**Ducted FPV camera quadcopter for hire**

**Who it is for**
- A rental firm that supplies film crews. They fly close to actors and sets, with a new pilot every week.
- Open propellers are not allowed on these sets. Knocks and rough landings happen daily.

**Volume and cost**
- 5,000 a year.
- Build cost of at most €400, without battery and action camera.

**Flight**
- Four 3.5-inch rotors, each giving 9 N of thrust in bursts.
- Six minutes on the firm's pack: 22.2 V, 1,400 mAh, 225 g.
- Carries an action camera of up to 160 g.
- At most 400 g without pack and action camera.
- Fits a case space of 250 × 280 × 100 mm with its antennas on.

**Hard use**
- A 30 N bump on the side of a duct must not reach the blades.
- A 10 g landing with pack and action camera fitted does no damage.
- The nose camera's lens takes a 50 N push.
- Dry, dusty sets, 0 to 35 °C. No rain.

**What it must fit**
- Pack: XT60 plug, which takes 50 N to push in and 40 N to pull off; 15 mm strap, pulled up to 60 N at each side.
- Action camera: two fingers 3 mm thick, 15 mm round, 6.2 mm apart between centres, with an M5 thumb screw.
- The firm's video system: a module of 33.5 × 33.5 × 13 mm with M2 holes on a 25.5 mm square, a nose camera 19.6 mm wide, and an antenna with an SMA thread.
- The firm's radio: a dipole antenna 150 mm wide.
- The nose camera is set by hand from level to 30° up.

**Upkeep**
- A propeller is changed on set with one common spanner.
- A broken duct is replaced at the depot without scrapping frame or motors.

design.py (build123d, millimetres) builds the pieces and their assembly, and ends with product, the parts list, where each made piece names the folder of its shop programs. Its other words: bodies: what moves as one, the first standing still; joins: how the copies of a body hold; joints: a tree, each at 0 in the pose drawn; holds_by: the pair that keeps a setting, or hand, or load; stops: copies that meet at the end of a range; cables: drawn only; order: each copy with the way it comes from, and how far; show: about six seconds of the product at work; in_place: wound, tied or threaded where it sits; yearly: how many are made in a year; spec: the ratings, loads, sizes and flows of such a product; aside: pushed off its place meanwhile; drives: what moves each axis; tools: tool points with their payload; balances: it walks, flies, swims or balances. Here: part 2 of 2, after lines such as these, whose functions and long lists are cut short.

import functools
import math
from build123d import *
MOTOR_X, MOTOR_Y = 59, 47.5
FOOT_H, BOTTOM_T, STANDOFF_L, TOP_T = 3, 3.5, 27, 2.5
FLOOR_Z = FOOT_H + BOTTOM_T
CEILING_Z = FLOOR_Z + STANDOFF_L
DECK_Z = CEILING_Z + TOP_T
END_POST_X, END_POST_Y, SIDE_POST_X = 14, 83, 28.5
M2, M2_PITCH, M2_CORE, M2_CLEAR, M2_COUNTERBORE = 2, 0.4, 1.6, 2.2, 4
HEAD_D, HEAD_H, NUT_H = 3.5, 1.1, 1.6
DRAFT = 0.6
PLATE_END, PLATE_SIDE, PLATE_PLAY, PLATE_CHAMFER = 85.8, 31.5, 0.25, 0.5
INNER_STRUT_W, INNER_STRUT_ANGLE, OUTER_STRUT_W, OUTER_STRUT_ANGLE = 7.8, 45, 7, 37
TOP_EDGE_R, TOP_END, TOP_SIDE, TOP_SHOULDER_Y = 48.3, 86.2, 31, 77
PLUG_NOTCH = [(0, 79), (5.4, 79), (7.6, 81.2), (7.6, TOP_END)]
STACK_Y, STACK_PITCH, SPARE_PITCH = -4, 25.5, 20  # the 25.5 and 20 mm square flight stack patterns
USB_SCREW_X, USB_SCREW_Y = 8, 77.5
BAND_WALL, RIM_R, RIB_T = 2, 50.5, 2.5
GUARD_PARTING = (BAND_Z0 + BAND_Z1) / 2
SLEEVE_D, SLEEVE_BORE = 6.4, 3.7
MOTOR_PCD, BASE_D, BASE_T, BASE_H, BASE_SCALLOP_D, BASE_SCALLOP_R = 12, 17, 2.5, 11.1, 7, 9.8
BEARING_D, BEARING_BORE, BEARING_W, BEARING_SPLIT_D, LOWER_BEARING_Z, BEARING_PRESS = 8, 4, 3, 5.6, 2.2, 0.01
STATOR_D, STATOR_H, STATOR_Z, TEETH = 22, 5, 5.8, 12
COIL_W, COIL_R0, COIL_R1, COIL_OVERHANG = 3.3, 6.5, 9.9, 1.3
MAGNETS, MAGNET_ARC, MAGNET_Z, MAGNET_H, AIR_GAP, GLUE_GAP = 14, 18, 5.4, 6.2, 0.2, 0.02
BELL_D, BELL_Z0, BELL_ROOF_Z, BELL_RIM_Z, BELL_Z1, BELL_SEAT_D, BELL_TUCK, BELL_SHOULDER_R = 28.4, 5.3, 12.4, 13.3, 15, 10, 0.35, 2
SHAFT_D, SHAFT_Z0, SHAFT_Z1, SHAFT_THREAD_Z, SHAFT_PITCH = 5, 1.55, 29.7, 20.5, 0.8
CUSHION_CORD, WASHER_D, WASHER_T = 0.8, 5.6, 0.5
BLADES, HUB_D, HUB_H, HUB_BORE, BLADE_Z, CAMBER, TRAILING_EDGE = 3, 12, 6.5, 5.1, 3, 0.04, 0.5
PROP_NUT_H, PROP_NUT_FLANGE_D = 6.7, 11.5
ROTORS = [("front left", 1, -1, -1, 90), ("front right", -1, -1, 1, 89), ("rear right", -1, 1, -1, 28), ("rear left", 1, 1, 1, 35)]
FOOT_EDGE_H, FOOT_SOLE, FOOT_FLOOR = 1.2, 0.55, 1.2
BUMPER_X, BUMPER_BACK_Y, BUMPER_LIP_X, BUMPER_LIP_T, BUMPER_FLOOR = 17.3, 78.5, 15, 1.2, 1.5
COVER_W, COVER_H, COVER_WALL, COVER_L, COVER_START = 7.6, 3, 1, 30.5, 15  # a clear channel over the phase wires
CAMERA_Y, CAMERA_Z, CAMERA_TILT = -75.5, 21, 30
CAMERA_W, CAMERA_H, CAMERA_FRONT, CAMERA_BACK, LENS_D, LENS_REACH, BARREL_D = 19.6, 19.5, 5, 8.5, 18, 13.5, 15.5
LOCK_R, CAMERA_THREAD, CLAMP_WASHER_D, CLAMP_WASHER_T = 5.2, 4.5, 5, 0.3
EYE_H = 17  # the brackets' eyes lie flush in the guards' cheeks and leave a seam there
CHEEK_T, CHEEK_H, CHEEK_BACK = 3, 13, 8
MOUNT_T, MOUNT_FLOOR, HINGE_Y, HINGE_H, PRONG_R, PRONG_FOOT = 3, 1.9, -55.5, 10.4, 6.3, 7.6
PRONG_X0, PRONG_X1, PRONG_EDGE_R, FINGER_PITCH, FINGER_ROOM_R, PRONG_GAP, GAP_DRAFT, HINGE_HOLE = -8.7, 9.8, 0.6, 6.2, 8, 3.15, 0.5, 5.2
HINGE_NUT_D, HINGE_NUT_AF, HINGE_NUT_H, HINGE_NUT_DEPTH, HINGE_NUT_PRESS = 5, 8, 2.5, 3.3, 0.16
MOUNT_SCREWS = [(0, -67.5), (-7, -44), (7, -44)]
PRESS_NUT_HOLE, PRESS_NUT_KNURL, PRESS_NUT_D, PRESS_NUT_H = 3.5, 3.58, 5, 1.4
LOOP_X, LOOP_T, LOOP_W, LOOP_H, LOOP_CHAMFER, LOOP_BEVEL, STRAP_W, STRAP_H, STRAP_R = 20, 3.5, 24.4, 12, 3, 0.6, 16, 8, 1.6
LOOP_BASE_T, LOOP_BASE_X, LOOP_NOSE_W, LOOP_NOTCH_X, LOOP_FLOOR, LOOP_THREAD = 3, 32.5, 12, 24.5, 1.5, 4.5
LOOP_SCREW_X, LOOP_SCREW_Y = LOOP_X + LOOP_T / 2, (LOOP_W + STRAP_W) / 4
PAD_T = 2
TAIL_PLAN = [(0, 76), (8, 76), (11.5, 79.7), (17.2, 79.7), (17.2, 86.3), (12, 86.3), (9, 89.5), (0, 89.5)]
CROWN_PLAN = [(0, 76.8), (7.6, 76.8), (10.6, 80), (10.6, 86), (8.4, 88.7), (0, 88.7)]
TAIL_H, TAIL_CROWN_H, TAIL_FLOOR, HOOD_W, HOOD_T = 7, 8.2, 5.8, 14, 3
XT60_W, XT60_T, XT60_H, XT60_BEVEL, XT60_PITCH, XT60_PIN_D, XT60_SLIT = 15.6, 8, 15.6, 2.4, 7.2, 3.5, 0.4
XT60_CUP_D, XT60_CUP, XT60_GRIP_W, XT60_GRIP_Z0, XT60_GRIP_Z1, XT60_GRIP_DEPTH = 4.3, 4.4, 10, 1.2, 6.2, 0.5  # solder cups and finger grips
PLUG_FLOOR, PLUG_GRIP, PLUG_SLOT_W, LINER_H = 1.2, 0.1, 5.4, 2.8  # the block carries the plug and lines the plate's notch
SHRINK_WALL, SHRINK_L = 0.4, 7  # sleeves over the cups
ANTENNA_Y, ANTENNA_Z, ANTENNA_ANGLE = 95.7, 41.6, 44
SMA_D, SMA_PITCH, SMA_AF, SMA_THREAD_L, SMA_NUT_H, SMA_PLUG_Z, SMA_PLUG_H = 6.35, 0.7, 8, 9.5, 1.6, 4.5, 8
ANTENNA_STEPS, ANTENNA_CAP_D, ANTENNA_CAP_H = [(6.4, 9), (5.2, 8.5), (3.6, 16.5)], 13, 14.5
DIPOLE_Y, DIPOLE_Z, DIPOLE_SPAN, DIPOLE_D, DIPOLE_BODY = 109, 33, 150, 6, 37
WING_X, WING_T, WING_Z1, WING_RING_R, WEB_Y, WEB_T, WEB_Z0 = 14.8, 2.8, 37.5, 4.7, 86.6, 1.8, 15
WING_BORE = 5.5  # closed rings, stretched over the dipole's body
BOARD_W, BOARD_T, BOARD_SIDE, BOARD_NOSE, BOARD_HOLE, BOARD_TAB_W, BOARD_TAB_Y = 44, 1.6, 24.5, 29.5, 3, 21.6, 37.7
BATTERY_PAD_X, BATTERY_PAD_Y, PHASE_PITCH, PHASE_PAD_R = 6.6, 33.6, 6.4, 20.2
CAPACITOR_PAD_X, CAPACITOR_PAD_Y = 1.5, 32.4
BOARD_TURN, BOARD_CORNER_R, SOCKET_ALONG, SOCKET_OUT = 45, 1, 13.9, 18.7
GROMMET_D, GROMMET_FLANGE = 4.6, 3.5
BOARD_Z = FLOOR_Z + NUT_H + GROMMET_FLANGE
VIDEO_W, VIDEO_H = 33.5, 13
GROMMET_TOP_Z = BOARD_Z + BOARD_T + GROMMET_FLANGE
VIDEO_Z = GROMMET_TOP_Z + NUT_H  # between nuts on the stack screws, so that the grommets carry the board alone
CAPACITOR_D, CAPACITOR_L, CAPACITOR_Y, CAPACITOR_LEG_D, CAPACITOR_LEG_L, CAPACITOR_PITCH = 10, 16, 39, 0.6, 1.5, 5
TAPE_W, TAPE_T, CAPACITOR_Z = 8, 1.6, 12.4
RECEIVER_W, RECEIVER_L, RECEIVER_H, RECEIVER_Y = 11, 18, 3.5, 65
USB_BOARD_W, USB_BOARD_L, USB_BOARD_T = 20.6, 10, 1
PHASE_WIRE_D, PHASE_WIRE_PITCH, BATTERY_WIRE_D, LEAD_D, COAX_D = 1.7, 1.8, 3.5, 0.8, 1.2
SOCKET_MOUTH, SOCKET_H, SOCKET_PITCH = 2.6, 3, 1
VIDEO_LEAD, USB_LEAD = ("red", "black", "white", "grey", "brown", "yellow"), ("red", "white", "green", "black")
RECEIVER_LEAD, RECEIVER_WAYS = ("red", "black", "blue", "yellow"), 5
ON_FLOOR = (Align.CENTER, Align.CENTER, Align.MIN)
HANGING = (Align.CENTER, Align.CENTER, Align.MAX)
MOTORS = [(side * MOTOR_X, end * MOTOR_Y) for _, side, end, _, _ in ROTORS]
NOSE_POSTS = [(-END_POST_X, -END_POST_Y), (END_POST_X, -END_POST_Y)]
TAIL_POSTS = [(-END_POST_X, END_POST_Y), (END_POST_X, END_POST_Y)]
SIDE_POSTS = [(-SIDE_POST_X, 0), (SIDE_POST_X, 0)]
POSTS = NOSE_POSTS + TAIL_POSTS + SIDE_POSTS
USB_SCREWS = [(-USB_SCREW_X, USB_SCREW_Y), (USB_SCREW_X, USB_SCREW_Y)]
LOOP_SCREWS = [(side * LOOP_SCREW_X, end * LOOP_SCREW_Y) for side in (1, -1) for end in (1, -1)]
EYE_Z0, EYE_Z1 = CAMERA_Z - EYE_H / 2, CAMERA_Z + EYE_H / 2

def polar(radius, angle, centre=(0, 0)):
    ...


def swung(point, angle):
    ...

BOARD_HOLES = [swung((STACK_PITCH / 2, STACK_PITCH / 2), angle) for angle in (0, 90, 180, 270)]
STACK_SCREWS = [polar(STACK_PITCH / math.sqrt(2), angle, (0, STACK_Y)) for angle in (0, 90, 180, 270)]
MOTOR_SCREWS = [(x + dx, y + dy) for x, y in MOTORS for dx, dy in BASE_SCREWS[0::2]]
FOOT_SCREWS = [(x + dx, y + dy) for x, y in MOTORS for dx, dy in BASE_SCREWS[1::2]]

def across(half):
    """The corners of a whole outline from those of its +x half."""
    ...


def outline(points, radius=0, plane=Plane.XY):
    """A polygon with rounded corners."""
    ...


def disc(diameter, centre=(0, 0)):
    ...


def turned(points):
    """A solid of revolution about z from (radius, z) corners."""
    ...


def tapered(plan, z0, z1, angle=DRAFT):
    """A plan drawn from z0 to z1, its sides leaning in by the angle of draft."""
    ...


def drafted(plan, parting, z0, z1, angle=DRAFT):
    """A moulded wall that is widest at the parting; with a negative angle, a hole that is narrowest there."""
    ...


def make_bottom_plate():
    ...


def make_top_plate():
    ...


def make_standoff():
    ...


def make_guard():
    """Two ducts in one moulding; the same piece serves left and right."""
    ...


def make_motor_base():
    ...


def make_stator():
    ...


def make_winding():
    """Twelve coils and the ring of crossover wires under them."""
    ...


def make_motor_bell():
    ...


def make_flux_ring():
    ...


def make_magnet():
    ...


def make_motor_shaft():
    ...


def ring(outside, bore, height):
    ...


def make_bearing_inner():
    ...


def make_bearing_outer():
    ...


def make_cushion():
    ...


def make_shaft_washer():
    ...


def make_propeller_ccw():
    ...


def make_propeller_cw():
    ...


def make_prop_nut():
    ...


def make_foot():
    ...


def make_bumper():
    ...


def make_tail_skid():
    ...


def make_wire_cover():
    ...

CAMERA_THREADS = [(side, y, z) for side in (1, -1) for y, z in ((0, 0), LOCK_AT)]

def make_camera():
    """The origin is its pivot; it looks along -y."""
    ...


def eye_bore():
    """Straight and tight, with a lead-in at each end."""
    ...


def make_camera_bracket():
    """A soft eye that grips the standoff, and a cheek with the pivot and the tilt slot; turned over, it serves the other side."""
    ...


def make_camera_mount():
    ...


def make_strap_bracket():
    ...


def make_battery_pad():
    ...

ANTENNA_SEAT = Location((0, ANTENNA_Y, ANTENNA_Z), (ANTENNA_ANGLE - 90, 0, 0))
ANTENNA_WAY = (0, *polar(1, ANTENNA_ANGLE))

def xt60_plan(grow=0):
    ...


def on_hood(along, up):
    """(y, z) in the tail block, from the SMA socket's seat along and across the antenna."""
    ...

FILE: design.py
@functools.cache
def hood_room():
    """Open below; its two walls and its gable fit four faces of the SMA socket's hexagon."""
    corner = SMA_AF / math.sqrt(3)
    with BuildPart() as part:
        with BuildSketch(Plane(Location((0, 0, -DECK_Z)) * ANTENNA_SEAT).offset(-HOOD_T)):
            add(outline(across([(0, -corner), (SMA_AF / 2, -corner / 2), (SMA_AF / 2, SMA_AF)])))
        extrude(amount=-2 * SMA_AF)
    return part.part


@functools.cache
def sma_core():
    with BuildPart() as part:
        with Locations(Location((0, 0, -DECK_Z)) * ANTENNA_SEAT):
            with Locations((0, 0, -HOOD_T)):
                Cylinder(SMA_D / 2 + 0.05, 30, align=ON_FLOOR)
    return part.part


@functools.cache
def plug_pocket():
    """The XT60 is pushed in from above, leads first; two barbs snap into its finger grips."""
    wall, catch_z, ramp_z = XT60_T / 2 - PLUG_GRIP, PLUG_FLOOR + XT60_GRIP_Z0, PLUG_FLOOR + XT60_GRIP_Z1
    tip = XT60_T / 2 - XT60_GRIP_DEPTH
    with BuildPart() as part:
        extrude(outline(xt60_plan(-PLUG_GRIP), 0.5, Plane.XY.offset(PLUG_FLOOR)), TAIL_CROWN_H)
        for side in (1, -1):
            barb = [(side * y, z) for y, z in ((wall, catch_z), (tip, catch_z), (tip, ramp_z - 2), (wall, ramp_z))]
            extrude(outline(barb, plane=Plane.YZ), XT60_GRIP_W / 2 - 0.2, both=True, mode=Mode.SUBTRACT)
    return part.part.moved(Location((0, END_POST_Y, 0)))


@functools.cache
def lead_slot():
    with BuildPart() as part:
        with BuildSketch(Plane.XY.offset(PLUG_FLOOR)):
            with Locations((0, END_POST_Y)):
                SlotCenterToCenter(XT60_PITCH, PLUG_SLOT_W)
        extrude(amount=-PLUG_FLOOR - LINER_H)
    return part.part


def make_tail_block():
    liner = [(max(x - PLATE_PLAY, 0), min(y + PLATE_PLAY, TOP_END + PLATE_PLAY)) for x, y in PLUG_NOTCH]
    with BuildPart() as part:
        for plan, height, edge in ((TAIL_PLAN, TAIL_H, 0.8), (CROWN_PLAN, TAIL_CROWN_H, 1.1)):
            add(tapered(outline(across(plan), 2), 0, height, 1))
            fillet(part.faces().sort_by(Axis.Z)[-1].edges(), edge)
        add(tapered(outline(across(liner), 0.8), 0, -LINER_H, 1))
        with BuildPart() as hood:
            brow, lip = on_hood(0, 4.6), on_hood(0, -5.6)
            extrude(outline([(END_POST_Y + 3, 0), (lip[0] + 0.1, 0), lip, brow, (brow[0] - 2, brow[1]), (END_POST_Y + 3, TAIL_H - 1)], plane=Plane.YZ), HOOD_W, both=True)
            extrude(outline(across([(HOOD_W / 2, END_POST_Y), (HOOD_W / 2, DIPOLE_Y)])), 2 * TAIL_H, taper=1, mode=Mode.INTERSECT)
        add([plug_pocket(), lead_slot(), hood_room(), sma_core()], mode=Mode.SUBTRACT)
        with Locations(*[(x, y, TAIL_FLOOR) for x, y in TAIL_POSTS]):
            Cylinder(M2_COUNTERBORE / 2, TAIL_H, align=ON_FLOOR, mode=Mode.SUBTRACT)
            Hole(M2_CLEAR / 2)
    return part.part


@functools.cache
def wing_bore():
    with BuildPart() as part:
        with Locations((0, DIPOLE_Y, DIPOLE_Z)):
            Cylinder(WING_BORE / 2, 2 * DIPOLE_BODY, rotation=(0, 90, 0))
    return part.part


def make_dipole_holder():
    root_x, tip_y = END_POST_X - WING_T / 2, DIPOLE_Y + WING_RING_R + 1
    wing = [(root_x, WEB_Y), (root_x + WING_T, WEB_Y), (WING_X + WING_T, DIPOLE_Y - 8), (WING_X + WING_T, tip_y), (WING_X, tip_y), (WING_X, DIPOLE_Y - 8)]
    with BuildPart() as part:
        add(drafted(outline(wing), EYE_Z1, EYE_Z0, WING_Z1 + 1))
        with BuildSketch(Plane.YZ):
            add(outline([(END_POST_Y, WEB_Z0), (WEB_Y + 3, WEB_Z0), (DIPOLE_Y - 4, EYE_Z1 - 2), (DIPOLE_Y + WING_RING_R, EYE_Z1 - 2), (DIPOLE_Y + WING_RING_R + 0.2, EYE_Z1),
                         (DIPOLE_Y + WING_RING_R, DIPOLE_Z + 2.5), (DIPOLE_Y + 2.5, DIPOLE_Z + WING_RING_R), (DIPOLE_Y - 2.5, DIPOLE_Z + WING_RING_R), (DIPOLE_Y - 8, WING_Z1 - 2), (END_POST_Y, WING_Z1)]))
        extrude(amount=DIPOLE_BODY, mode=Mode.INTERSECT)
        extrude(disc(SLEEVE_D, TAIL_POSTS[1]).moved(Location((0, 0, EYE_Z1))), EYE_H, dir=(0, 0, -1), taper=DRAFT)
        for x0, x1, y0 in ((-1, END_POST_X, WEB_Y), (root_x + 0.2, root_x + WING_T - 0.2, END_POST_Y + 1)):
            extrude(outline([(x0, y0), (x1, y0), (x1, WEB_Y + WEB_T), (x0, WEB_Y + WEB_T)], plane=Plane.XY.offset(EYE_Z1)), EYE_Z1 - WEB_Z0, dir=(0, 0, -1), taper=DRAFT)
        with Locations((*TAIL_POSTS[1], CAMERA_Z)):
            add(eye_bore(), mode=Mode.SUBTRACT)
        split(bisect_by=Plane.YZ)
        mirror(about=Plane.YZ)
        add(wing_bore(), mode=Mode.SUBTRACT)
    return part.part


def make_xt60_housing():
    with BuildPart() as part:
        extrude(outline(xt60_plan(), 0.6), XT60_H)
        with Locations(*[(0, side * XT60_T / 2, XT60_GRIP_Z0) for side in (1, -1)]):
            Box(XT60_GRIP_W, 2 * XT60_GRIP_DEPTH, XT60_GRIP_Z1 - XT60_GRIP_Z0, align=ON_FLOOR, mode=Mode.SUBTRACT)
        extrude(outline(xt60_plan(-0.8), 0.4, Plane.XY.offset(XT60_H / 2)), XT60_H, mode=Mode.SUBTRACT)
        with GridLocations(XT60_PITCH, 0, 2, 1):
            Hole(XT60_PIN_D / 2)
    return part.part


def make_xt60_pin():
    r, cup, tip = XT60_PIN_D / 2, XT60_CUP_D / 2, XT60_H - 0.6
    with BuildPart() as part:
        add(turned([(0, -1), (r, -1), (r, -XT60_CUP), (cup, -XT60_CUP), (cup, 0), (r, 0), (r, tip - 0.7), (r - 0.7, tip), (0, tip)]))
        with Locations(*[Location((0, 0, tip), (0, 0, angle)) for angle in (0, 90)]):
            Box(XT60_CUP_D, XT60_SLIT, 5, align=HANGING, mode=Mode.SUBTRACT)
    return part.part


def make_shrink_sleeve():
    """As shrunk over a solder cup and its lead."""
    cup, wire, step = XT60_CUP_D / 2, BATTERY_WIRE_D / 2 + 0.05, -XT60_CUP - 1
    inside = [(cup, 0), (cup, -XT60_CUP), (wire, step), (wire, -SHRINK_L)]
    return turned(inside + [(r + SHRINK_WALL, z) for r, z in reversed(inside)])


def hexagon(flats, z0, z1, turn=0):
    with BuildPart() as part:
        with BuildSketch(Plane.XY.offset(z0)):
            RegularPolygon(flats / 2, 6, major_radius=False, rotation=turn)
        extrude(amount=z1 - z0)
    return part.part


def make_sma_socket():
    with BuildPart() as part:
        add(turned([(0, -HOOD_T - 6), (1.4, -HOOD_T - 6), (1.4, -HOOD_T - 1), (SMA_D / 2, -HOOD_T - 1), (SMA_D / 2, SMA_THREAD_L), (0, SMA_THREAD_L)]))
        add(hexagon(SMA_AF, -HOOD_T - 2, -HOOD_T, 30))
    return part.part


def make_sma_nut():
    with BuildPart() as part:
        add(hexagon(SMA_AF, 0, SMA_NUT_H))
        Hole(SMA_D / 2)
    return part.part


def make_antenna_plug():
    with BuildPart() as part:
        add(hexagon(SMA_AF, SMA_PLUG_Z + 2, SMA_PLUG_Z + SMA_PLUG_H))
        with Locations((0, 0, SMA_PLUG_Z)):
            Cylinder(SMA_AF / 2 - 0.1, 2, align=ON_FLOOR)
        Cylinder(SMA_D / 2, SMA_THREAD_L, align=ON_FLOOR, mode=Mode.SUBTRACT)
    return part.part


def make_antenna():
    z = SMA_PLUG_Z + SMA_PLUG_H
    with BuildPart() as part:
        for diameter, length in ANTENNA_STEPS:
            with Locations((0, 0, z)):
                Cone(diameter / 2, diameter / 2 - 0.15, length, align=ON_FLOOR)
            z += length
        with Locations((0, 0, z)):
            Cylinder(ANTENNA_CAP_D / 2, ANTENNA_CAP_H, align=ON_FLOOR)
        fillet(part.edges().filter_by(GeomType.CIRCLE).sort_by(SortBy.RADIUS)[-2:], 1.5)
    return part.part


def make_dipole():
    tip, body = DIPOLE_SPAN / 2, DIPOLE_BODY / 2
    arm = [(DIPOLE_D / 2, body), (2.1, body + 5), (1, body + 5), (1, tip - 13), (2, tip - 12), (2.2, tip - 4), (1.6, tip - 0.6), (0.8, tip), (0, tip)]
    with BuildPart() as part:
        with Locations(Rotation(0, 90, 0)):
            add(turned(arm + [(r, -z) for r, z in reversed(arm)]))
        Cylinder(1.6, 7, rotation=(90, 0, 0), align=ON_FLOOR)
    return part.part


# ---------------------------------------------------------------- electronics

def board_plan():
    """A square that stands on its corner in the bay, clipped for the side standoffs, with a tab for the battery leads."""
    corner = BOARD_W / math.sqrt(2)
    half = [(corner - BOARD_NOSE, -BOARD_NOSE), (BOARD_SIDE, BOARD_SIDE - corner), (BOARD_SIDE, corner - BOARD_SIDE), (BOARD_TAB_W / 2, corner - BOARD_TAB_W / 2), (BOARD_TAB_W / 2, BOARD_TAB_Y)]
    return outline([swung(point, -BOARD_TURN) for point in across(half)], BOARD_CORNER_R)


def make_control_board():
    with BuildPart() as part:
        extrude(board_plan(), BOARD_T)
        with Locations(*BOARD_HOLES):
            Hole(BOARD_HOLE / 2)
    return part.part


def make_grommet():
    flange, neck, top = GROMMET_D / 2, BOARD_HOLE / 2, 2 * GROMMET_FLANGE + BOARD_T
    return turned([(M2 / 2 + 0.05, 0), (flange, 0), (flange, GROMMET_FLANGE), (neck, GROMMET_FLANGE), (neck, top - GROMMET_FLANGE), (flange, top - GROMMET_FLANGE), (flange, top), (M2 / 2 + 0.05, top)])


def make_video_unit():
    with BuildPart() as part:
        extrude(outline(across([(VIDEO_W / 2, -VIDEO_W / 2), (VIDEO_W / 2, VIDEO_W / 2)]), 2.5), VIDEO_H)
        with Locations((0, 0, VIDEO_H)):
            with GridLocations(2.5, 0, 7, 1):
                Box(1.2, VIDEO_W - 4, 1, align=HANGING, mode=Mode.SUBTRACT)
        with GridLocations(STACK_PITCH, STACK_PITCH, 2, 2):
            Hole(M2_CLEAR / 2)
    return part.part


def make_capacitor():
    """Lies along y; its legs are cropped for two flexible leads."""
    with BuildPart() as part:
        Cylinder(CAPACITOR_D / 2, CAPACITOR_L, rotation=(-90, 0, 0), align=ON_FLOOR)
        fillet(part.edges().filter_by(GeomType.CIRCLE), 0.6)
        with Locations(*[(side * CAPACITOR_PITCH / 2, 0) for side in (1, -1)]):
            Cylinder(CAPACITOR_LEG_D / 2, CAPACITOR_LEG_L, rotation=(90, 0, 0), align=ON_FLOOR)
    return part.part


def make_foam_tape():
    """As pressed in by the capacitor."""
    with BuildPart() as part:
        Box(TAPE_W, CAPACITOR_L, TAPE_T, align=ON_FLOOR)
        with Locations((0, 0, CAPACITOR_Z - FLOOR_Z)):
            Cylinder(CAPACITOR_D / 2, 2 * CAPACITOR_L, rotation=(90, 0, 0), mode=Mode.SUBTRACT)
    return part.part


def make_receiver():
    with BuildPart() as part:
        Box(RECEIVER_W, RECEIVER_L, RECEIVER_H, align=ON_FLOOR)
        fillet(part.edges().filter_by(Axis.Y), 1)
    return part.part


def make_usb_adapter():
    """The origin lies between its screws; the USB-C mouth (8.34 x 2.56) faces aft."""
    mouth = USB_BOARD_L - 1.5
    with BuildPart() as part:
        with Locations((0, USB_BOARD_L / 2 - 2.7)):
            Box(USB_BOARD_W, USB_BOARD_L, USB_BOARD_T, align=ON_FLOOR)
        with BuildSketch(Plane.XZ.offset(-mouth)):
            with Locations((0, USB_BOARD_T + 1.55)):
                SlotOverall(8.94, 3.16)
        extrude(amount=7.3)
        with BuildSketch(Plane.XZ.offset(-mouth)):
            with Locations((0, USB_BOARD_T + 1.55)):
                SlotOverall(8.34, 2.56)
                Rectangle(6.7, 0.7, mode=Mode.SUBTRACT)
        extrude(amount=6.2, mode=Mode.SUBTRACT)
        with GridLocations(2 * USB_SCREW_X, 0, 2, 1):
            Hole(M2_CLEAR / 2)
    return part.part


# ---------------------------------------------------------------- fasteners

@functools.cache
def make_screw(length):
    """M2 button head with a 1.3 hexagon socket."""
    with BuildPart() as part:
        with BuildSketch(Plane.XZ):
            with BuildLine():
                Polyline((1, HEAD_H), (0, HEAD_H), (0, -length), (M2_CORE / 2, -length), (M2 / 2, 0.2 - length), (M2 / 2, 0), (HEAD_D / 2, 0), (HEAD_D / 2, 0.3))
                RadiusArc((HEAD_D / 2, 0.3), (1, HEAD_H), -1.8)
            make_face()
        revolve(axis=Axis.Z)
        add(hexagon(1.3, 0.3, HEAD_H), mode=Mode.SUBTRACT)
    return part.part


def make_nut():
    with BuildPart() as part:
        add(hexagon(4, 0, NUT_H))
        Hole(M2 / 2)
    return part.part


def make_hinge_nut():
    with BuildPart() as part:
        add(hexagon(HINGE_NUT_AF, 0, HINGE_NUT_H))
        Hole(HINGE_NUT_D / 2)
    return part.part


def make_clamp_washer():
    return ring(CLAMP_WASHER_D, M2_CLEAR, CLAMP_WASHER_T)


def make_press_nut():
    return turned([(M2 / 2, -PRESS_NUT_H), (PRESS_NUT_D / 2, -PRESS_NUT_H), (PRESS_NUT_D / 2, 0), (PRESS_NUT_KNURL / 2, 0), (PRESS_NUT_KNURL / 2, 1.5), (M2 / 2, 1.5)])


# ---------------------------------------------------------------- assembly

def down(points, z):
    return [Location((x, y, z)) for x, y in points]


def up(points, z):
    return [Location((x, y, z), (180, 0, 0)) for x, y in points]


STATORS = down(MOTORS, FLOOR_Z)
SPINS = [place * Rotation(0, 0, rotor[4]) for place, rotor in zip(STATORS, ROTORS)]
BEARING_ZS = (LOWER_BEARING_Z, BASE_H - BEARING_W)
SIDES = [Rotation(0, 0, 0), Rotation(0, 0, 180)]
CAMERA = Location((0, CAMERA_Y, CAMERA_Z), (-CAMERA_TILT, 0, 0))
CAMERA_CLAMPS = [CAMERA * Location((side * (CAMERA_W / 2 + CHEEK_T), y, z), (0, side * 90, 0)) for side, y, z in CAMERA_THREADS]
STRUT_ANGLES = [math.degrees(math.atan2(-end, -side)) for _, side, end, _, _ in ROTORS]
USB_Z, PLUG_Z = FLOOR_Z + NUT_H, DECK_Z + PLUG_FLOOR
PLUG_POLES = [(side * XT60_PITCH / 2, END_POST_Y) for side in (1, -1)]

if __name__ == "__main__":
    guard, standoff, foot, wire_cover, strap_bracket, camera_bracket = make_guard(), make_standoff(), make_foot(), make_wire_cover(), make_strap_bracket(), make_camera_bracket()
    base, stator, winding, bell, flux_ring, magnet, shaft = make_motor_base(), make_stator(), make_winding(), make_motor_bell(), make_flux_ring(), make_magnet(), make_motor_shaft()
    inner, outer, cushion, washer = make_bearing_inner(), make_bearing_outer(), make_cushion(), make_shaft_washer()
    propeller_cw, propeller_ccw, prop_nut = make_propeller_cw(), make_propeller_ccw(), make_prop_nut()
    nut, press_nut, grommet, xt60_pin = make_nut(), make_press_nut(), make_grommet(), make_xt60_pin()
    assembly = Compound(children=[
        Location((0, 0, FOOT_H)) * make_bottom_plate(),  # Bottom plate-1
        Location((0, 0, CEILING_Z)) * make_top_plate(),  # Top plate-1
        *[place * guard for place in SIDES],  # Guard
        *[place * standoff for place in down(POSTS, FLOOR_Z)],  # Standoff
        *[place * foot for place in down(MOTORS, FOOT_H)],  # Foot
        Location((0, 0, FOOT_H)) * make_bumper(),  # Bumper-1
        Location((0, 0, FOOT_H)) * make_tail_skid(),  # Tail skid-1
        *[place * Rotation(0, 0, angle) * Location((COVER_START, 0, 0)) * wire_cover for place, angle in zip(STATORS, STRUT_ANGLES)],  # Wire cover
        *[place * base for place in STATORS],  # Motor base
        *[place * Location((0, 0, STATOR_Z)) * stator for place in STATORS],  # Stator
        *[place * Location((0, 0, STATOR_Z)) * winding for place in STATORS],  # Winding
        *[place * Location((0, 0, z)) * outer for place in STATORS for z in BEARING_ZS],  # Bearing outer ring
        *[place * Location((0, 0, z)) * inner for place in STATORS for z in BEARING_ZS],  # Bearing inner ring
        *[place * bell for place in SPINS],  # Motor bell
        *[place * shaft for place in SPINS],  # Motor shaft
        *[place * Location((0, 0, BELL_Z0)) * flux_ring for place in SPINS],  # Flux ring
        *[place * Location((0, 0, MAGNET_Z), (0, 0, k * 360 / MAGNETS - MAGNET_ARC / 2)) * magnet for place in SPINS for k in range(MAGNETS)],  # Magnet
        *[place * Location((0, 0, (SHAFT_Z0 + LOWER_BEARING_Z) / 2)) * cushion for place in SPINS],  # Cushion ring
        *[place * Location((0, 0, SHAFT_Z0 - WASHER_T)) * washer for place in SPINS],  # Shaft washer
        *[place * make_screw(4) for place in up(MOTORS, FLOOR_Z + SHAFT_Z0 - WASHER_T)],  # Shaft screw
        *[place * Location((0, 0, BELL_Z1)) * propeller_cw for place in SPINS[0::2]],  # Propeller CW
        *[place * Location((0, 0, BELL_Z1)) * propeller_ccw for place in SPINS[1::2]],  # Propeller CCW
        *[place * Location((0, 0, BELL_Z1 + HUB_H)) * prop_nut for place in SPINS],  # Propeller nut
        *[place * make_screw(6) for place in up(MOTOR_SCREWS, FOOT_H)],  # Motor screw
        *[place * make_screw(7) for place in up(FOOT_SCREWS, FOOT_H - FOOT_FLOOR)],  # Foot screw
        *[place * make_screw(10) for place in up(NOSE_POSTS + TAIL_POSTS, FOOT_H - BUMPER_FLOOR)],  # Bumper screw
        *[place * make_screw(8) for place in up(SIDE_POSTS + USB_SCREWS, FOOT_H) + down(SIDE_POSTS, DECK_Z + LOOP_FLOOR)],  # Frame screw
        *[place * make_screw(6) for place in down(NOSE_POSTS, DECK_Z) + down(MOUNT_SCREWS, DECK_Z + MOUNT_FLOOR) + up(LOOP_SCREWS, CEILING_Z)],  # Deck screw
        *[place * make_screw(12) for place in down(TAIL_POSTS, DECK_Z + TAIL_FLOOR)],  # Tail screw
        *[place * make_screw(30) for place in up(STACK_SCREWS, FOOT_H)],  # Stack screw
        *[place * nut for place in down(STACK_SCREWS, FLOOR_Z) + down(STACK_SCREWS, VIDEO_Z + VIDEO_H) + down(USB_SCREWS, FLOOR_Z) + down(USB_SCREWS, USB_Z + USB_BOARD_T) + down(STACK_SCREWS, GROMMET_TOP_Z)],  # Nut
        *[place * grommet for place in down(STACK_SCREWS, FLOOR_Z + NUT_H)],  # Grommet
        Location((0, STACK_Y, BOARD_Z), (0, 0, BOARD_TURN)) * make_control_board(),  # Control board-1
        Location((0, STACK_Y, VIDEO_Z), (0, 0, BOARD_TURN)) * make_video_unit(),  # Video unit-1
        Location((0, CAPACITOR_Y, CAPACITOR_Z)) * make_capacitor(),  # Capacitor-1
        Location((0, CAPACITOR_Y + CAPACITOR_L / 2, FLOOR_Z)) * make_foam_tape(),  # Foam tape-1
        Location((0, RECEIVER_Y, FLOOR_Z)) * make_receiver(),  # Receiver-1
        Location((0, USB_SCREW_Y, USB_Z)) * make_usb_adapter(),  # USB adapter-1
        CAMERA * make_camera(),  # Camera-1
        *[Location((side * END_POST_X, -END_POST_Y, CAMERA_Z), (0, 90 - side * 90, 0)) * camera_bracket for side in (1, -1)],  # Camera bracket
        *[place * make_clamp_washer() for place in CAMERA_CLAMPS],  # Clamp washer
        *[place * Location((0, 0, CLAMP_WASHER_T)) * make_screw(7) for place in CAMERA_CLAMPS],  # Camera screw
        Location((0, 0, DECK_Z)) * make_camera_mount(),  # Camera mount-1
        Location((PRONG_X1 - HINGE_NUT_DEPTH, HINGE_Y, DECK_Z + HINGE_H), (0, 90, 0)) * make_hinge_nut(),  # Hinge nut-1
        *[place * press_nut for place in down(MOUNT_SCREWS, CEILING_Z)],  # Press nut
        *[Location((0, 0, DECK_Z)) * place * strap_bracket for place in SIDES],  # Strap bracket
        Location((0, 0, DECK_Z)) * make_battery_pad(),  # Battery pad-1
        Location((0, 0, DECK_Z)) * make_tail_block(),  # Tail block-1
        Location((0, END_POST_Y, PLUG_Z)) * make_xt60_housing(),  # Battery plug-1
        *[place * xt60_pin for place in down(PLUG_POLES, PLUG_Z)],  # Battery plug pin
        *[place * make_shrink_sleeve() for place in down(PLUG_POLES, PLUG_Z)],  # Shrink sleeve
        ANTENNA_SEAT * make_sma_socket(),  # SMA socket-1
        ANTENNA_SEAT * make_sma_nut(),  # SMA nut-1
        ANTENNA_SEAT * make_antenna_plug(),  # Antenna plug-1
        ANTENNA_SEAT * make_antenna(),  # Video antenna-1
        Location((0, 0, 0)) * make_dipole_holder(),  # Dipole holder-1
        Location((0, DIPOLE_Y, DIPOLE_Z)) * make_dipole(),  # Dipole-1
    ])

# ---------------------------------------------------------------- product

def copies(name, *numbers):
    return [f"{name}-{n}" for n in numbers]


def every(name, count):
    return copies(name, *range(1, count + 1))


def made(folder, material, finish, **more):
    return {"folder": folder, "material": material, "finish": finish, **more}


def bought(name, material, finish, grams, **more):
    return {"bought": name, "material": material, "finish": finish, "grams": grams, **more}


def thread(male, d, pitch, start, end):
    return {"male": male, "d": d, "pitch": pitch, "from": list(start), "to": list(end)}


def screw(length):
    return bought(f"button head socket screw M2x{length} with thread lock patch", "steel", "nickel", round(0.08 + 0.021 * length, 2), threads=[thread(True, M2, M2_PITCH, (0, 0, 0), (0, 0, -length))])


def put(names, way, travel):
    return {"put": names if isinstance(names, list) else [names], "from": list(way), "travel": travel}


def magnets(n):
    return copies("Magnet", *range((n - 1) * MAGNETS + 1, n * MAGNETS + 1))


def bearing(n):
    return [f"Bearing outer ring-{n}", f"Bearing inner ring-{n}"]


ABOVE, BELOW, AHEAD, ASTERN = (0, 0, 1), (0, 0, -1), (0, -1, 0), (0, 1, 0)
NUMBERS = (1, 2, 3, 4)
ACTION_CAMERA_KG, BATTERY_KG, PEAK_THRUST, LANDING = 0.16, 0.225, 9, 10 * 9.81
PROPELLERS = ["Propeller CW-1", "Propeller CCW-1", "Propeller CW-2", "Propeller CCW-2"]
CARBON = "carbon fibre laminate"  # cloth; its fibres run along the struts in the bottom plate, straight across the craft in the top plate
WHITE, BLACK, ANODISED = "#d8d8d8 plastic", "#1c1c1c plastic", "#202022 anodised"
WOUND_STATOR, MOTOR_BEARING = "wound brushless motor stator 2205, 12 slots, 2300 KV", "ball bearing MR84ZZ 4x8x3"
TAIL, DECK_LIFT = ["Tail block-1", "SMA socket-1", "SMA nut-1", "Battery plug-1", *every("Battery plug pin", 2), *every("Shrink sleeve", 2)], 3.2
PLUG, VIDEO_ANTENNA = "XT60 male plug, 60 A", "5.8 GHz antenna with SMA plug"


def motor_steps(n):
    return [
        {"group": f"rotor {n}", "steps": [{"put": [f"Motor bell-{n}"]}, put(f"Motor shaft-{n}", BELOW, 30), put(f"Flux ring-{n}", BELOW, 15), put(magnets(n), BELOW, 15)]},
        # once the glue has set, the rotor is balanced to G6.3 with putty under its spokes; the putty is left out
        # the shaft enters the upper bearing while a tube anvil backs its inner ring through the empty lower seat;
        # with flange and shaft both backed, a flat sleeve then presses the lower bearing by both its rings, so that no force passes through the balls
        {"group": f"motor {n}", "steps": [
            {"put": [f"Motor base-{n}"]}, put(bearing(2 * n), ABOVE, 10), put([f"Stator-{n}", f"Winding-{n}"], ABOVE, 12),
            put(f"@rotor {n}", ABOVE, 18), put(bearing(2 * n - 1), BELOW, 10), put(f"Cushion ring-{n}", BELOW, 8), put(f"Shaft washer-{n}", BELOW, 8), put(f"Shaft screw-{n}", BELOW, 10)]}]


def mounting_steps(n):
    return [put(f"@motor {n}", ABOVE, 20), put(copies("Motor screw", 2 * n - 1, 2 * n), BELOW, 12), put(f"Foot-{n}", BELOW, 10), put(copies("Foot screw", 2 * n - 1, 2 * n), BELOW, 12)]


def cable(diameter, finish, *stations, first="frame"):
    """Stations are (point, heading) pairs."""
    unit = lambda way: [round(v / math.hypot(*way), 3) for v in way]
    return {"d": diameter, "finish": finish, "through": [["frame" if k else first, [round(v, 2) for v in at], unit(way)] for k, (at, way) in enumerate(stations)]}


def ribbon(colours, *stations, flat=None):
    """The wires of a plug-in lead, side by side: level, or spread along flat."""
    beside = lambda way: Vector(flat or (way[1], -way[0], 0)).normalized() * SOCKET_PITCH
    middle = (len(colours) - 1) / 2
    return [cable(LEAD_D, f"{colour} rubber", *[(tuple(Vector(at) + beside(way) * (k - middle)), way) for at, way in stations]) for k, colour in enumerate(colours)]


def on_board(u, v, z):
    x, y = swung((u, v), BOARD_TURN)
    return (x, y + STACK_Y, z)

def phase_wire(side, end, k):
    """From the winding along the inner strut and through the guard's notch to its pad under the board; k counts toward the side post."""
    mirrored = lambda x, y, z: (side * x, end * y, z)
    inward, lying = 180 + INNER_STRUT_ANGLE, FLOOR_Z + PHASE_WIRE_D / 2 + 0.05
    on_strut = lambda r, z: mirrored(*polar(k * PHASE_WIRE_PITCH, inward + 90, polar(r, inward, (MOTOR_X, MOTOR_Y))), z)
    heading = lambda turn, rise: mirrored(*polar(1, inward + turn), rise)
    x, y = polar(end * k * PHASE_PITCH, inward + 90, polar(PHASE_PAD_R, BOARD_TURN))
    pad = (side * x, end * y + STACK_Y, BOARD_Z - PHASE_WIRE_D / 2 + 0.2)
    turn, rise = LAST_BENDS[end][k + 1]
    return cable(PHASE_WIRE_D, "black rubber", (on_strut(COIL_R0 + 1, FLOOR_Z + STATOR_Z - COIL_OVERHANG - 0.6), heading(0, -0.6)), (on_strut(COVER_START, lying), heading(0, 0)),
                 (on_strut(COVER_START + COVER_L, lying), heading(0, 0)), (pad, heading(turn, rise)))


def battery_lead(side, finish):
    """Its arch is the slack that lets the wired tail block be lifted while the deck slides in under it."""
    x, bend, sleeve_z = side * XT60_PITCH / 2, 3.2 * BATTERY_WIRE_D, PLUG_Z - SHRINK_L
    return cable(BATTERY_WIRE_D, finish, ((side * BATTERY_PAD_X, STACK_Y + BATTERY_PAD_Y, BOARD_Z + BOARD_T + 1.3), (0, 1, 1.2)), ((side * 5, 48, 27), ASTERN),
                 ((x, END_POST_Y - bend, sleeve_z - bend), ASTERN), ((x, END_POST_Y, sleeve_z), ABOVE), ((x, END_POST_Y, PLUG_Z - XT60_CUP), ABOVE))


def capacitor_lead(side, finish):
    """A slack bow of silicone wire, so that the board floats free of the capacitor."""
    return cable(PHASE_WIRE_D, finish, ((side * CAPACITOR_PITCH / 2, CAPACITOR_Y - CAPACITOR_LEG_L, CAPACITOR_Z), (0, -1, 1)),
                 ((side * CAPACITOR_PAD_X, STACK_Y + CAPACITOR_PAD_Y, BOARD_Z + BOARD_T + 0.6), (0, -1, -0.6)))


# Turn and rise with which each phase wire meets its pad, at the tail and at the nose
LAST_BENDS = {1: [(-70, 0.4), (-45, 0.5), (10, 0.6)], -1: [(-36, 0.9), (-122, 0.45), (-128, 0.45)]}
NOSE_SOCKET, TAIL_SOCKET = (-SOCKET_ALONG, -SOCKET_OUT - SOCKET_MOUTH), (SOCKET_OUT + SOCKET_MOUTH, SOCKET_ALONG + SOCKET_PITCH / 2)
OVER_BOARD, UNDER_BOARD, ON_PLATE = BOARD_Z + BOARD_T + SOCKET_H / 2, BOARD_Z - SOCKET_H / 2, FLOOR_Z + LEAD_D / 2 + 0.1
SMA_TAIL = (0, *polar(-HOOD_T - 6, ANTENNA_ANGLE, (ANTENNA_Y, ANTENNA_Z)))
CAMERA_TAIL = (0, *polar(CAMERA_BACK, -CAMERA_TILT, (CAMERA_Y, CAMERA_Z)))

# Supply rails
#   VBAT  22.2 V (25.2 V full) from the six-cell pack through the XT60 and two 14 AWG leads; 11 A on average, 18 A lasting, up to 86 A in bursts; 470 uF on two 20 AWG leads, shunt in the minus
#         no fuse and no main switch: the processor watches current and cell voltage and cuts bursts back to 18 A, and the plug isolates; the pack and its strap are not drawn
#   12 V  gate supply, made in each of the four motor controllers from VBAT
#   5 V   2 A step-down from VBAT, or from USB through a diode: receiver and the 3.3 V regulator
#   3.3 V 0.6 A: processor, inertial sensor, log memory, current amplifier, the motor controllers' logic
# Loads
#   each motor: its own controller and six FETs, three 20 AWG phase wires, 21.5 A peak; no encoder: comparators read the back-EMF against a star point
#   video unit: VBAT and a UART by the six-way socket over the board's nose; it feeds the camera by its coaxial lead, and the antenna by a pigtail
#   receiver: 5 V and a UART by the five-way socket at the tail; its disarm switch and its fail-safe stop all four drives
CABLES = [
    *[phase_wire(side, end, k) for _, side, end, _, _ in ROTORS for k in (-1, 0, 1)],
    battery_lead(1, "red rubber"), battery_lead(-1, "black rubber"), capacitor_lead(1, "red rubber"), capacitor_lead(-1, "black rubber"),
    # video unit's lead
    *ribbon(VIDEO_LEAD, (on_board(*NOSE_SOCKET, OVER_BOARD), (1, -1, 0)), (on_board(NOSE_SOCKET[0] + 1, NOSE_SOCKET[1] - 5, OVER_BOARD + 5), (0.1, 0.1, 1)),
            (on_board(NOSE_SOCKET[0] + 2.5, NOSE_SOCKET[1], OVER_BOARD + 10), (-1, 1.3, 0)), (on_board(-10.5, -VIDEO_W / 2, OVER_BOARD + 10), (-1, 1, 0)), flat=(1, 1, 0)),
    # USB lead
    *ribbon(USB_LEAD, (on_board(*NOSE_SOCKET, UNDER_BOARD), (1, -1, 0)), ((7, -33, 9.5), (0, -1, -0.1)), ((1, -39, 8.5), (-1, 0, -0.1)), ((-5, -33, ON_PLATE), ASTERN),
            ((-5, 15, ON_PLATE), ASTERN), ((-7, 34, ON_PLATE), ASTERN), ((-7, 48, ON_PLATE), ASTERN), ((-7.9, 55, 9), (0, 1, 0.4)), ((-4, 70, 11.5), (0.3, 1, 0)),
            ((-3, USB_SCREW_Y - 0.5, USB_Z + USB_BOARD_T + 0.3), (0, 1, -0.6))),
    # receiver's lead
    *ribbon(RECEIVER_LEAD, (on_board(*TAIL_SOCKET, UNDER_BOARD), (1, 1, 0)), ((8, 28, 9), (0, 1, -0.2)), ((7, 42, ON_PLATE), ASTERN), ((7, 48, ON_PLATE), ASTERN),
            ((7.9, 55, 9.5), (0, 1, 0.5)), ((4.5, RECEIVER_Y, FLOOR_Z + RECEIVER_H + LEAD_D / 2), (-0.5, 1, -0.3))),
    # camera's lead
    cable(COAX_D, "black rubber", (CAMERA_TAIL, (0, *polar(1, -CAMERA_TILT))), ((-2, -54, 14.5), (-0.2, 1, 0.1)), ((-8, -37, 19.5), (-0.3, 1, 0.3)), ((-10.5, -26, 22), ASTERN),
          (on_board(-VIDEO_W / 2, -5, 22), (1, 1, 0)), first="camera"),
    # video antenna's pigtail
    cable(COAX_D, "black rubber", (on_board(VIDEO_W / 2, 5, 26), (1, 1, 0)), ((10.5, 18, 26), ASTERN), ((0, 36, 30), ASTERN), ((0, 56, 23), ASTERN), ((0, 76, 27), (0, 1, 0.15)),
          ((0, END_POST_Y, 29), (0, 1, 0.8)), (SMA_TAIL, ANTENNA_WAY)),
    # receiver's antenna lead
    cable(COAX_D, "black rubber", ((0, RECEIVER_Y + 6, FLOOR_Z + RECEIVER_H), (0, 1, 0.8)), ((0, END_POST_Y, 26.5), (0, 1, 1.3)), ((0, 89, 31), (0, 1, 0.1)), ((0, DIPOLE_Y - 7, DIPOLE_Z), ASTERN)),
]

product = {
    "name": "Ducted 3.5 inch FPV cinewhoop quadcopter",
    "yearly": 5000,
    "pieces": {
        "Bottom plate": made("bottom_plate", CARBON, "#38383a plastic"),
        "Top plate": made("top_plate", CARBON, "#48484a plastic"),
        "Guard": made("guard", "PC", "#241f1e plastic"),  # smoke-tinted and half clear, as are the propellers
        "Standoff": made("standoff", "aluminium 6061-T6", ANODISED),
        "Foot": made("foot", "TPU", WHITE),
        "Bumper": made("bumper", "TPU", WHITE),
        "Tail skid": made("tail_skid", "TPU", WHITE),
        "Wire cover": made("wire_cover", "PC", "clear"),
        "Motor base": made("motor_base", "aluminium 7075-T6", ANODISED),
        "Motor bell": made("motor_bell", "aluminium 7075-T6", ANODISED),
        "Motor shaft": made("motor_shaft", "stainless steel 420", "stainless steel"),
        "Flux ring": made("flux_ring", "mild steel S235", "nickel"),
        "Propeller CW": made("propeller_cw", "PC", "#858587 plastic"),
        "Propeller CCW": made("propeller_ccw", "PC", "#858587 plastic"),
        "Control board": made("control_board", "FR4", "black plastic"),
        "Camera bracket": made("camera_bracket", "TPU", BLACK),
        "Camera mount": made("camera_mount", "PA6-GF30", BLACK),
        "Strap bracket": made("strap_bracket", "aluminium 6061-T6", ANODISED),
        "Battery pad": made("battery_pad", "rubber", "black rubber"),
        "Tail block": made("tail_block", "TPU", WHITE),
        "Dipole holder": made("dipole_holder", "TPU", WHITE),
        # the motor is built from its parts; wound stator, magnets and bearings are bought
        "Stator": bought(WOUND_STATOR, "steel", "#2c5a1e paint", 5.6),
        "Winding": bought(WOUND_STATOR, "copper", "copper", 4.2),
        "Magnet": bought("arc magnet N52H 3.7 x 6.2 x 0.9", "neodymium", "nickel", 0.15),
        "Bearing outer ring": bought(MOTOR_BEARING, "steel", "steel", 0.4),
        "Bearing inner ring": bought(MOTOR_BEARING, "steel", "steel", 0.2),
        "Cushion ring": bought("O-ring 4 x 0.8 NBR", "rubber NBR", "black rubber", 0.01),
        "Shaft washer": bought("washer 2.2 x 5.6 x 0.5", "brass", "brass", 0.09),
        "Propeller nut": bought("serrated flange lock nut M5 with nylon insert", "steel", "nickel", 1.6, threads=[thread(False, SHAFT_D, SHAFT_PITCH, (0, 0, PROP_NUT_H), (0, 0, 0))]),
        "Shaft screw": screw(4), "Camera screw": screw(7), "Motor screw": screw(6), "Foot screw": screw(7), "Deck screw": screw(6), "Frame screw": screw(8),
        "Bumper screw": screw(10), "Tail screw": screw(12), "Stack screw": screw(30),
        "Nut": {"bought": "ISO4032 M2"},
        "Hinge nut": {"bought": "ISO4035 M5", "finish": "blackened steel"},
        "Clamp washer": {"bought": "ISO7089 M2"},
        "Press nut": bought("knurled press nut M2", "steel", "nickel", 0.25, threads=[thread(False, M2, M2_PITCH, (0, 0, 1.5), (0, 0, -PRESS_NUT_H))]),
        "Grommet": bought("silicone damping grommet M2 for flight controllers", "silicone", "red rubber", 0.12),
        "Video unit": bought("digital 4K video transmitter module 33.5 x 33.5 x 13 with M2 through holes 25.5 square, 7.4 to 26.4 V, 8 W", "aluminium", "#707074 paint", 28),
        "Camera": bought("digital FPV camera module with coaxial lead", "plastic", BLACK, 9,
                         threads=[thread(False, M2, M2_PITCH, (side * CAMERA_W / 2, y, z), (side * (CAMERA_W / 2 - CAMERA_THREAD - 0.5), y, z)) for side, y, z in CAMERA_THREADS]),
        "Capacitor": bought("low-ESR electrolytic capacitor 470 uF 35 V", "aluminium", BLACK, 2.2),
        "Foam tape": bought("double-sided acrylic foam tape 1.6 mm", "foam", "black rubber", 0.05),
        "Receiver": bought("868/915 MHz radio receiver module, 5 V 0.5 W, sleeved", "plastic", BLACK, 1.5),
        "USB adapter": bought("USB-C socket adapter board with 4-pin lead", "FR4", "steel", 1.5),
        "Battery plug": bought(PLUG, "PA6", "#e8b400 plastic", 1.3),
        "Battery plug pin": bought(PLUG, "brass", "brass", 1.3),
        "Shrink sleeve": bought("heat-shrink sleeve 6.4 mm, 7 long", "polyolefin", "black rubber", 0.05),
        "SMA socket": bought("SMA bulkhead socket on a coaxial pigtail", "brass", "brass", 3, threads=[thread(True, SMA_D, SMA_PITCH, (0, 0, -HOOD_T), (0, 0, SMA_THREAD_L))]),
        "SMA nut": bought("SMA panel nut 1/4-36", "brass", "brass", 0.3, threads=[thread(False, SMA_D, SMA_PITCH, (0, 0, SMA_NUT_H), (0, 0, 0))]),
        "Antenna plug": bought(VIDEO_ANTENNA, "brass", "brass", 2.2, threads=[thread(False, SMA_D, SMA_PITCH, (0, 0, SMA_PLUG_Z), (0, 0, SMA_THREAD_L))]),
        "Video antenna": bought(VIDEO_ANTENNA, "plastic", BLACK, 4),
        "Dipole": bought("868/915 MHz T dipole antenna", "plastic", BLACK, 3.4),
    },
    "bodies": {
        "frame": ["Bottom plate-1"],
        **{f"{rotor[0]} rotor": [*[f"{name}-{n}" for name in ("Motor bell", "Motor shaft", "Flux ring", "Cushion ring", "Shaft washer", "Shaft screw", "Propeller nut")],
                                 *magnets(n), *copies("Bearing inner ring", 2 * n - 1, 2 * n), PROPELLERS[n - 1]] for n, rotor in zip(NUMBERS, ROTORS)},
        "camera": ["Camera-1", *every("Camera screw", 4), *every("Clamp washer", 4)],
    },
    "joins": [
        *[join for n in NUMBERS for join in (
            [f"Stator-{n}", f"Motor base-{n}", "glue"], [f"Flux ring-{n}", f"Motor bell-{n}", "glue"], [f"Motor shaft-{n}", f"Motor bell-{n}", "press"],
            *[[magnet, f"Flux ring-{n}", "glue"] for magnet in magnets(n)],
            *[[outer_ring, f"Motor base-{n}", "press"] for outer_ring in copies("Bearing outer ring", 2 * n - 1, 2 * n)],
            # the shaft is a push fit in the inner rings, held by its step and the cushion ring against the balls
            *[[inner_ring, f"Motor shaft-{n}", "press"] for inner_ring in copies("Bearing inner ring", 2 * n - 1, 2 * n)],
            [f"Wire cover-{n}", "Bottom plate-1", "glue"])],  # wire covers and receiver stick on adhesive tape and peel off
        *[[name, "Top plate-1", "press"] for name in every("Press nut", 3)],
        *[[name, "Battery plug-1", "press"] for name in every("Battery plug pin", 2)],
        ["Battery pad-1", "Top plate-1", "glue"], ["Receiver-1", "Bottom plate-1", "glue"], ["Foam tape-1", "Bottom plate-1", "glue"], ["Capacitor-1", "Foam tape-1", "glue"],
        ["Hinge nut-1", "Camera mount-1", "press"], ["Battery plug-1", "Tail block-1", "snap"], ["Dipole-1", "Dipole holder-1", "press"],
        *[join for n in (1, 2) for join in (
            [f"Shrink sleeve-{n}", f"Battery plug pin-{n}", "press"], [f"Camera bracket-{n}", f"Standoff-{3 - n}", "press"], ["Dipole holder-1", f"Standoff-{2 + n}", "press"])],
    ],
    "joints": [
        *[{"name": name, "type": "hinge", "on": "frame", "moves": f"{name} rotor", "at": [side * MOTOR_X, end * MOTOR_Y, FLOOR_Z + STATOR_Z], "axis": [0, 0, hand]} for name, side, end, hand, _ in ROTORS],
        {"name": "camera tilt", "type": "hinge", "on": "frame", "moves": "camera", "at": [0, CAMERA_Y, CAMERA_Z], "axis": [-1, 0, 0], "range": [-CAMERA_TILT, 0], "holds_by": ["Clamp washer-2", "Camera bracket-1"]},
    ],
    # the action camera's hinge is no joint here: its other half and its M5 thumb screw come with that camera
    "stops": [{"joint": "camera tilt", "at": end, "between": ["Camera screw-2", "Camera bracket-1"]} for end in (-CAMERA_TILT, 0)],
    # 2300 rpm/V is 4.15 mN m an ampere: 10.4 A lasting, 21.5 A peak, 51,000 rpm unloaded at 22.2 V
    "drives": [{"joint": rotor[0], "by": [f"Stator-{n}", f"Flux ring-{n}"], "rated": 0.043, "peak": 0.089, "speed": 306000, "brake": False} for n, rotor in zip(NUMBERS, ROTORS)],
    "tools": [{"on": "Camera mount-1", "at": [0, HINGE_Y, DECK_Z + HINGE_H], "payload_kg": ACTION_CAMERA_KG},
              {"on": "Battery pad-1", "at": [0, 0, DECK_Z + PAD_T], "payload_kg": BATTERY_KG}],
    "balances": True,
    "cables": CABLES,
    "order": [
        {"put": ["Bottom plate-1"]},
        # the standoffs are held by their flats, and screwed down before anything covers them
        put(["Bumper-1", "Tail skid-1"], BELOW, 10), put(every("Standoff", 6), ABOVE, 10), put(every("Bumper screw", 4) + copies("Frame screw", 1, 2), BELOW, 14),
        put(every("Stack screw", 4) + copies("Frame screw", 3, 4), BELOW, 35), put(every("Nut", 4) + copies("Nut", 9, 10), ABOVE, 30), put("Foam tape-1", ABOVE, 15),
        *[step for n in NUMBERS for step in motor_steps(n)],
        {"group": "board", "steps": [{"put": ["Control board-1"]}, put(every("Grommet", 4), ABOVE, 10)]},
        # on the bench, with both its sides open, the board takes the wires of the four motors and the capacitor, and the plugs of receiver and USB adapter;
        # these come down with it, loose on their leads, and are then fixed
        put("@board", ABOVE, 30), *[step for n in NUMBERS for step in mounting_steps(n)],
        put([*every("Wire cover", 4), "Capacitor-1", "Receiver-1", "USB adapter-1"], ABOVE, 15), put(copies("Nut", 11, 12), ABOVE, 6),
        put(copies("Nut", 13, 14, 15, 16), ABOVE, 20), put("Video unit-1", ABOVE, 20), put(copies("Nut", 5, 6, 7, 8), ABOVE, 6),
        {"group": "camera", "steps": [{"put": ["Camera-1"]}, put("Camera bracket-1", (1, 0, 0), 10), put("Camera bracket-2", (-1, 0, 0), 10),
                                      *[put(f"{name}-{n}", (side, 0, 0), 10) for n, (side, _, _) in zip(NUMBERS, CAMERA_THREADS) for name in ("Clamp washer", "Camera screw")]]},
        # the dipole's wire arms bend, and are threaded outward through the two rings
        {"group": "dipole", "steps": [{"put": ["Dipole holder-1"]}, {"put": ["Dipole-1"], "in_place": "threaded"}]},
        {"group": "ducts", "steps": [{"put": ["Guard-1"]}, put("@camera", AHEAD, 35), put("@dipole", ASTERN, 25), put("Guard-2", (-1, 0, 0), 25)]},
        put("@ducts", ABOVE, 40),
        # the battery leads are soldered into the plug's cups and sleeved before it is pushed into the block
        {"group": "plug", "steps": [{"put": ["Battery plug-1", *every("Battery plug pin", 2)]}, put(every("Shrink sleeve", 2), BELOW, 10)]},
        {"group": "tail", "steps": [{"put": ["Tail block-1"]}, put("SMA socket-1", [-v for v in ANTENNA_WAY], 25), put("SMA nut-1", ANTENNA_WAY, 12), put("@plug", ABOVE, 20)]},
        # with the bay still open, the battery leads are soldered to the board from above, and the three coaxial leads are plugged in
        put("@tail", ABOVE, 15),
        {"group": "deck", "steps": [{"put": ["Top plate-1"]}, put(every("Press nut", 3), BELOW, 6), put(["Camera mount-1", "Battery pad-1", *every("Strap bracket", 2)], ABOVE, 10),
                                    put("Hinge nut-1", (1, 0, 0), 8), put(copies("Deck screw", 3, 4, 5), ABOVE, 20), put(copies("Deck screw", 6, 7, 8, 9), BELOW, 10)]},
        # the deck slides aft under the lifted tail block, whose leads enter its notch
        {"put": ["@deck"], "path": [[0, 0, DECK_LIFT], [0, -12, 0], [0, 0, 20]], "aside": {name: [0, 0, DECK_LIFT + 0.5] for name in TAIL}},
        put(copies("Deck screw", 1, 2) + copies("Frame screw", 5, 6), ABOVE, 15), put(every("Tail screw", 2), ABOVE, 16),
        put(["Antenna plug-1", "Video antenna-1"], ANTENNA_WAY, 10),
        put(PROPELLERS, ABOVE, 20), put(every("Propeller nut", 4), ABOVE, 12),
    ],
    "show": [
        {"move": {"camera tilt": -CAMERA_TILT}, "seconds": 0.8},
        {"move": {"camera tilt": -5}, "seconds": 0.7},
        {"move": {rotor[0]: 360 for rotor in ROTORS}, "seconds": 1.2},
        {"move": {rotor[0]: 3240 for rotor in ROTORS}, "seconds": 3.5, "steady": True},
    ],
    "spec": {
        "grams": 374, "size": [217, None, None], "volts": 22.2, "watts": 250, "run_hours": 0.1,
        # full thrust; battery and action camera at 10 g; the strap's pull; pushing the battery's plug in and pulling it off; a bump on guard and lens
        "loads": [
            *[{"on": name, "newtons": PEAK_THRUST, "way": ABOVE} for name in every("Motor base", 4)],
            {"on": "Top plate-1", "newtons": round(BATTERY_KG * LANDING), "way": BELOW, "at": [0, 0, DECK_Z]},
            {"on": "Camera mount-1", "newtons": round(ACTION_CAMERA_KG * LANDING), "way": AHEAD, "at": [0, HINGE_Y, DECK_Z + HINGE_H]},
            {"on": "Strap bracket-1", "newtons": 60, "way": ABOVE, "at": [LOOP_SCREW_X, 0, DECK_Z + LOOP_H]},
            {"on": "Battery plug-1", "newtons": 50, "way": BELOW}, {"on": "Battery plug-1", "newtons": 40, "way": ABOVE},
            {"on": "Guard-1", "newtons": 30, "way": [-1, 0, 0], "at": [MOTOR_X + RIM_R, -MOTOR_Y, GUARD_PARTING]},
            {"on": "Camera-1", "newtons": 50, "way": ASTERN}]},
}
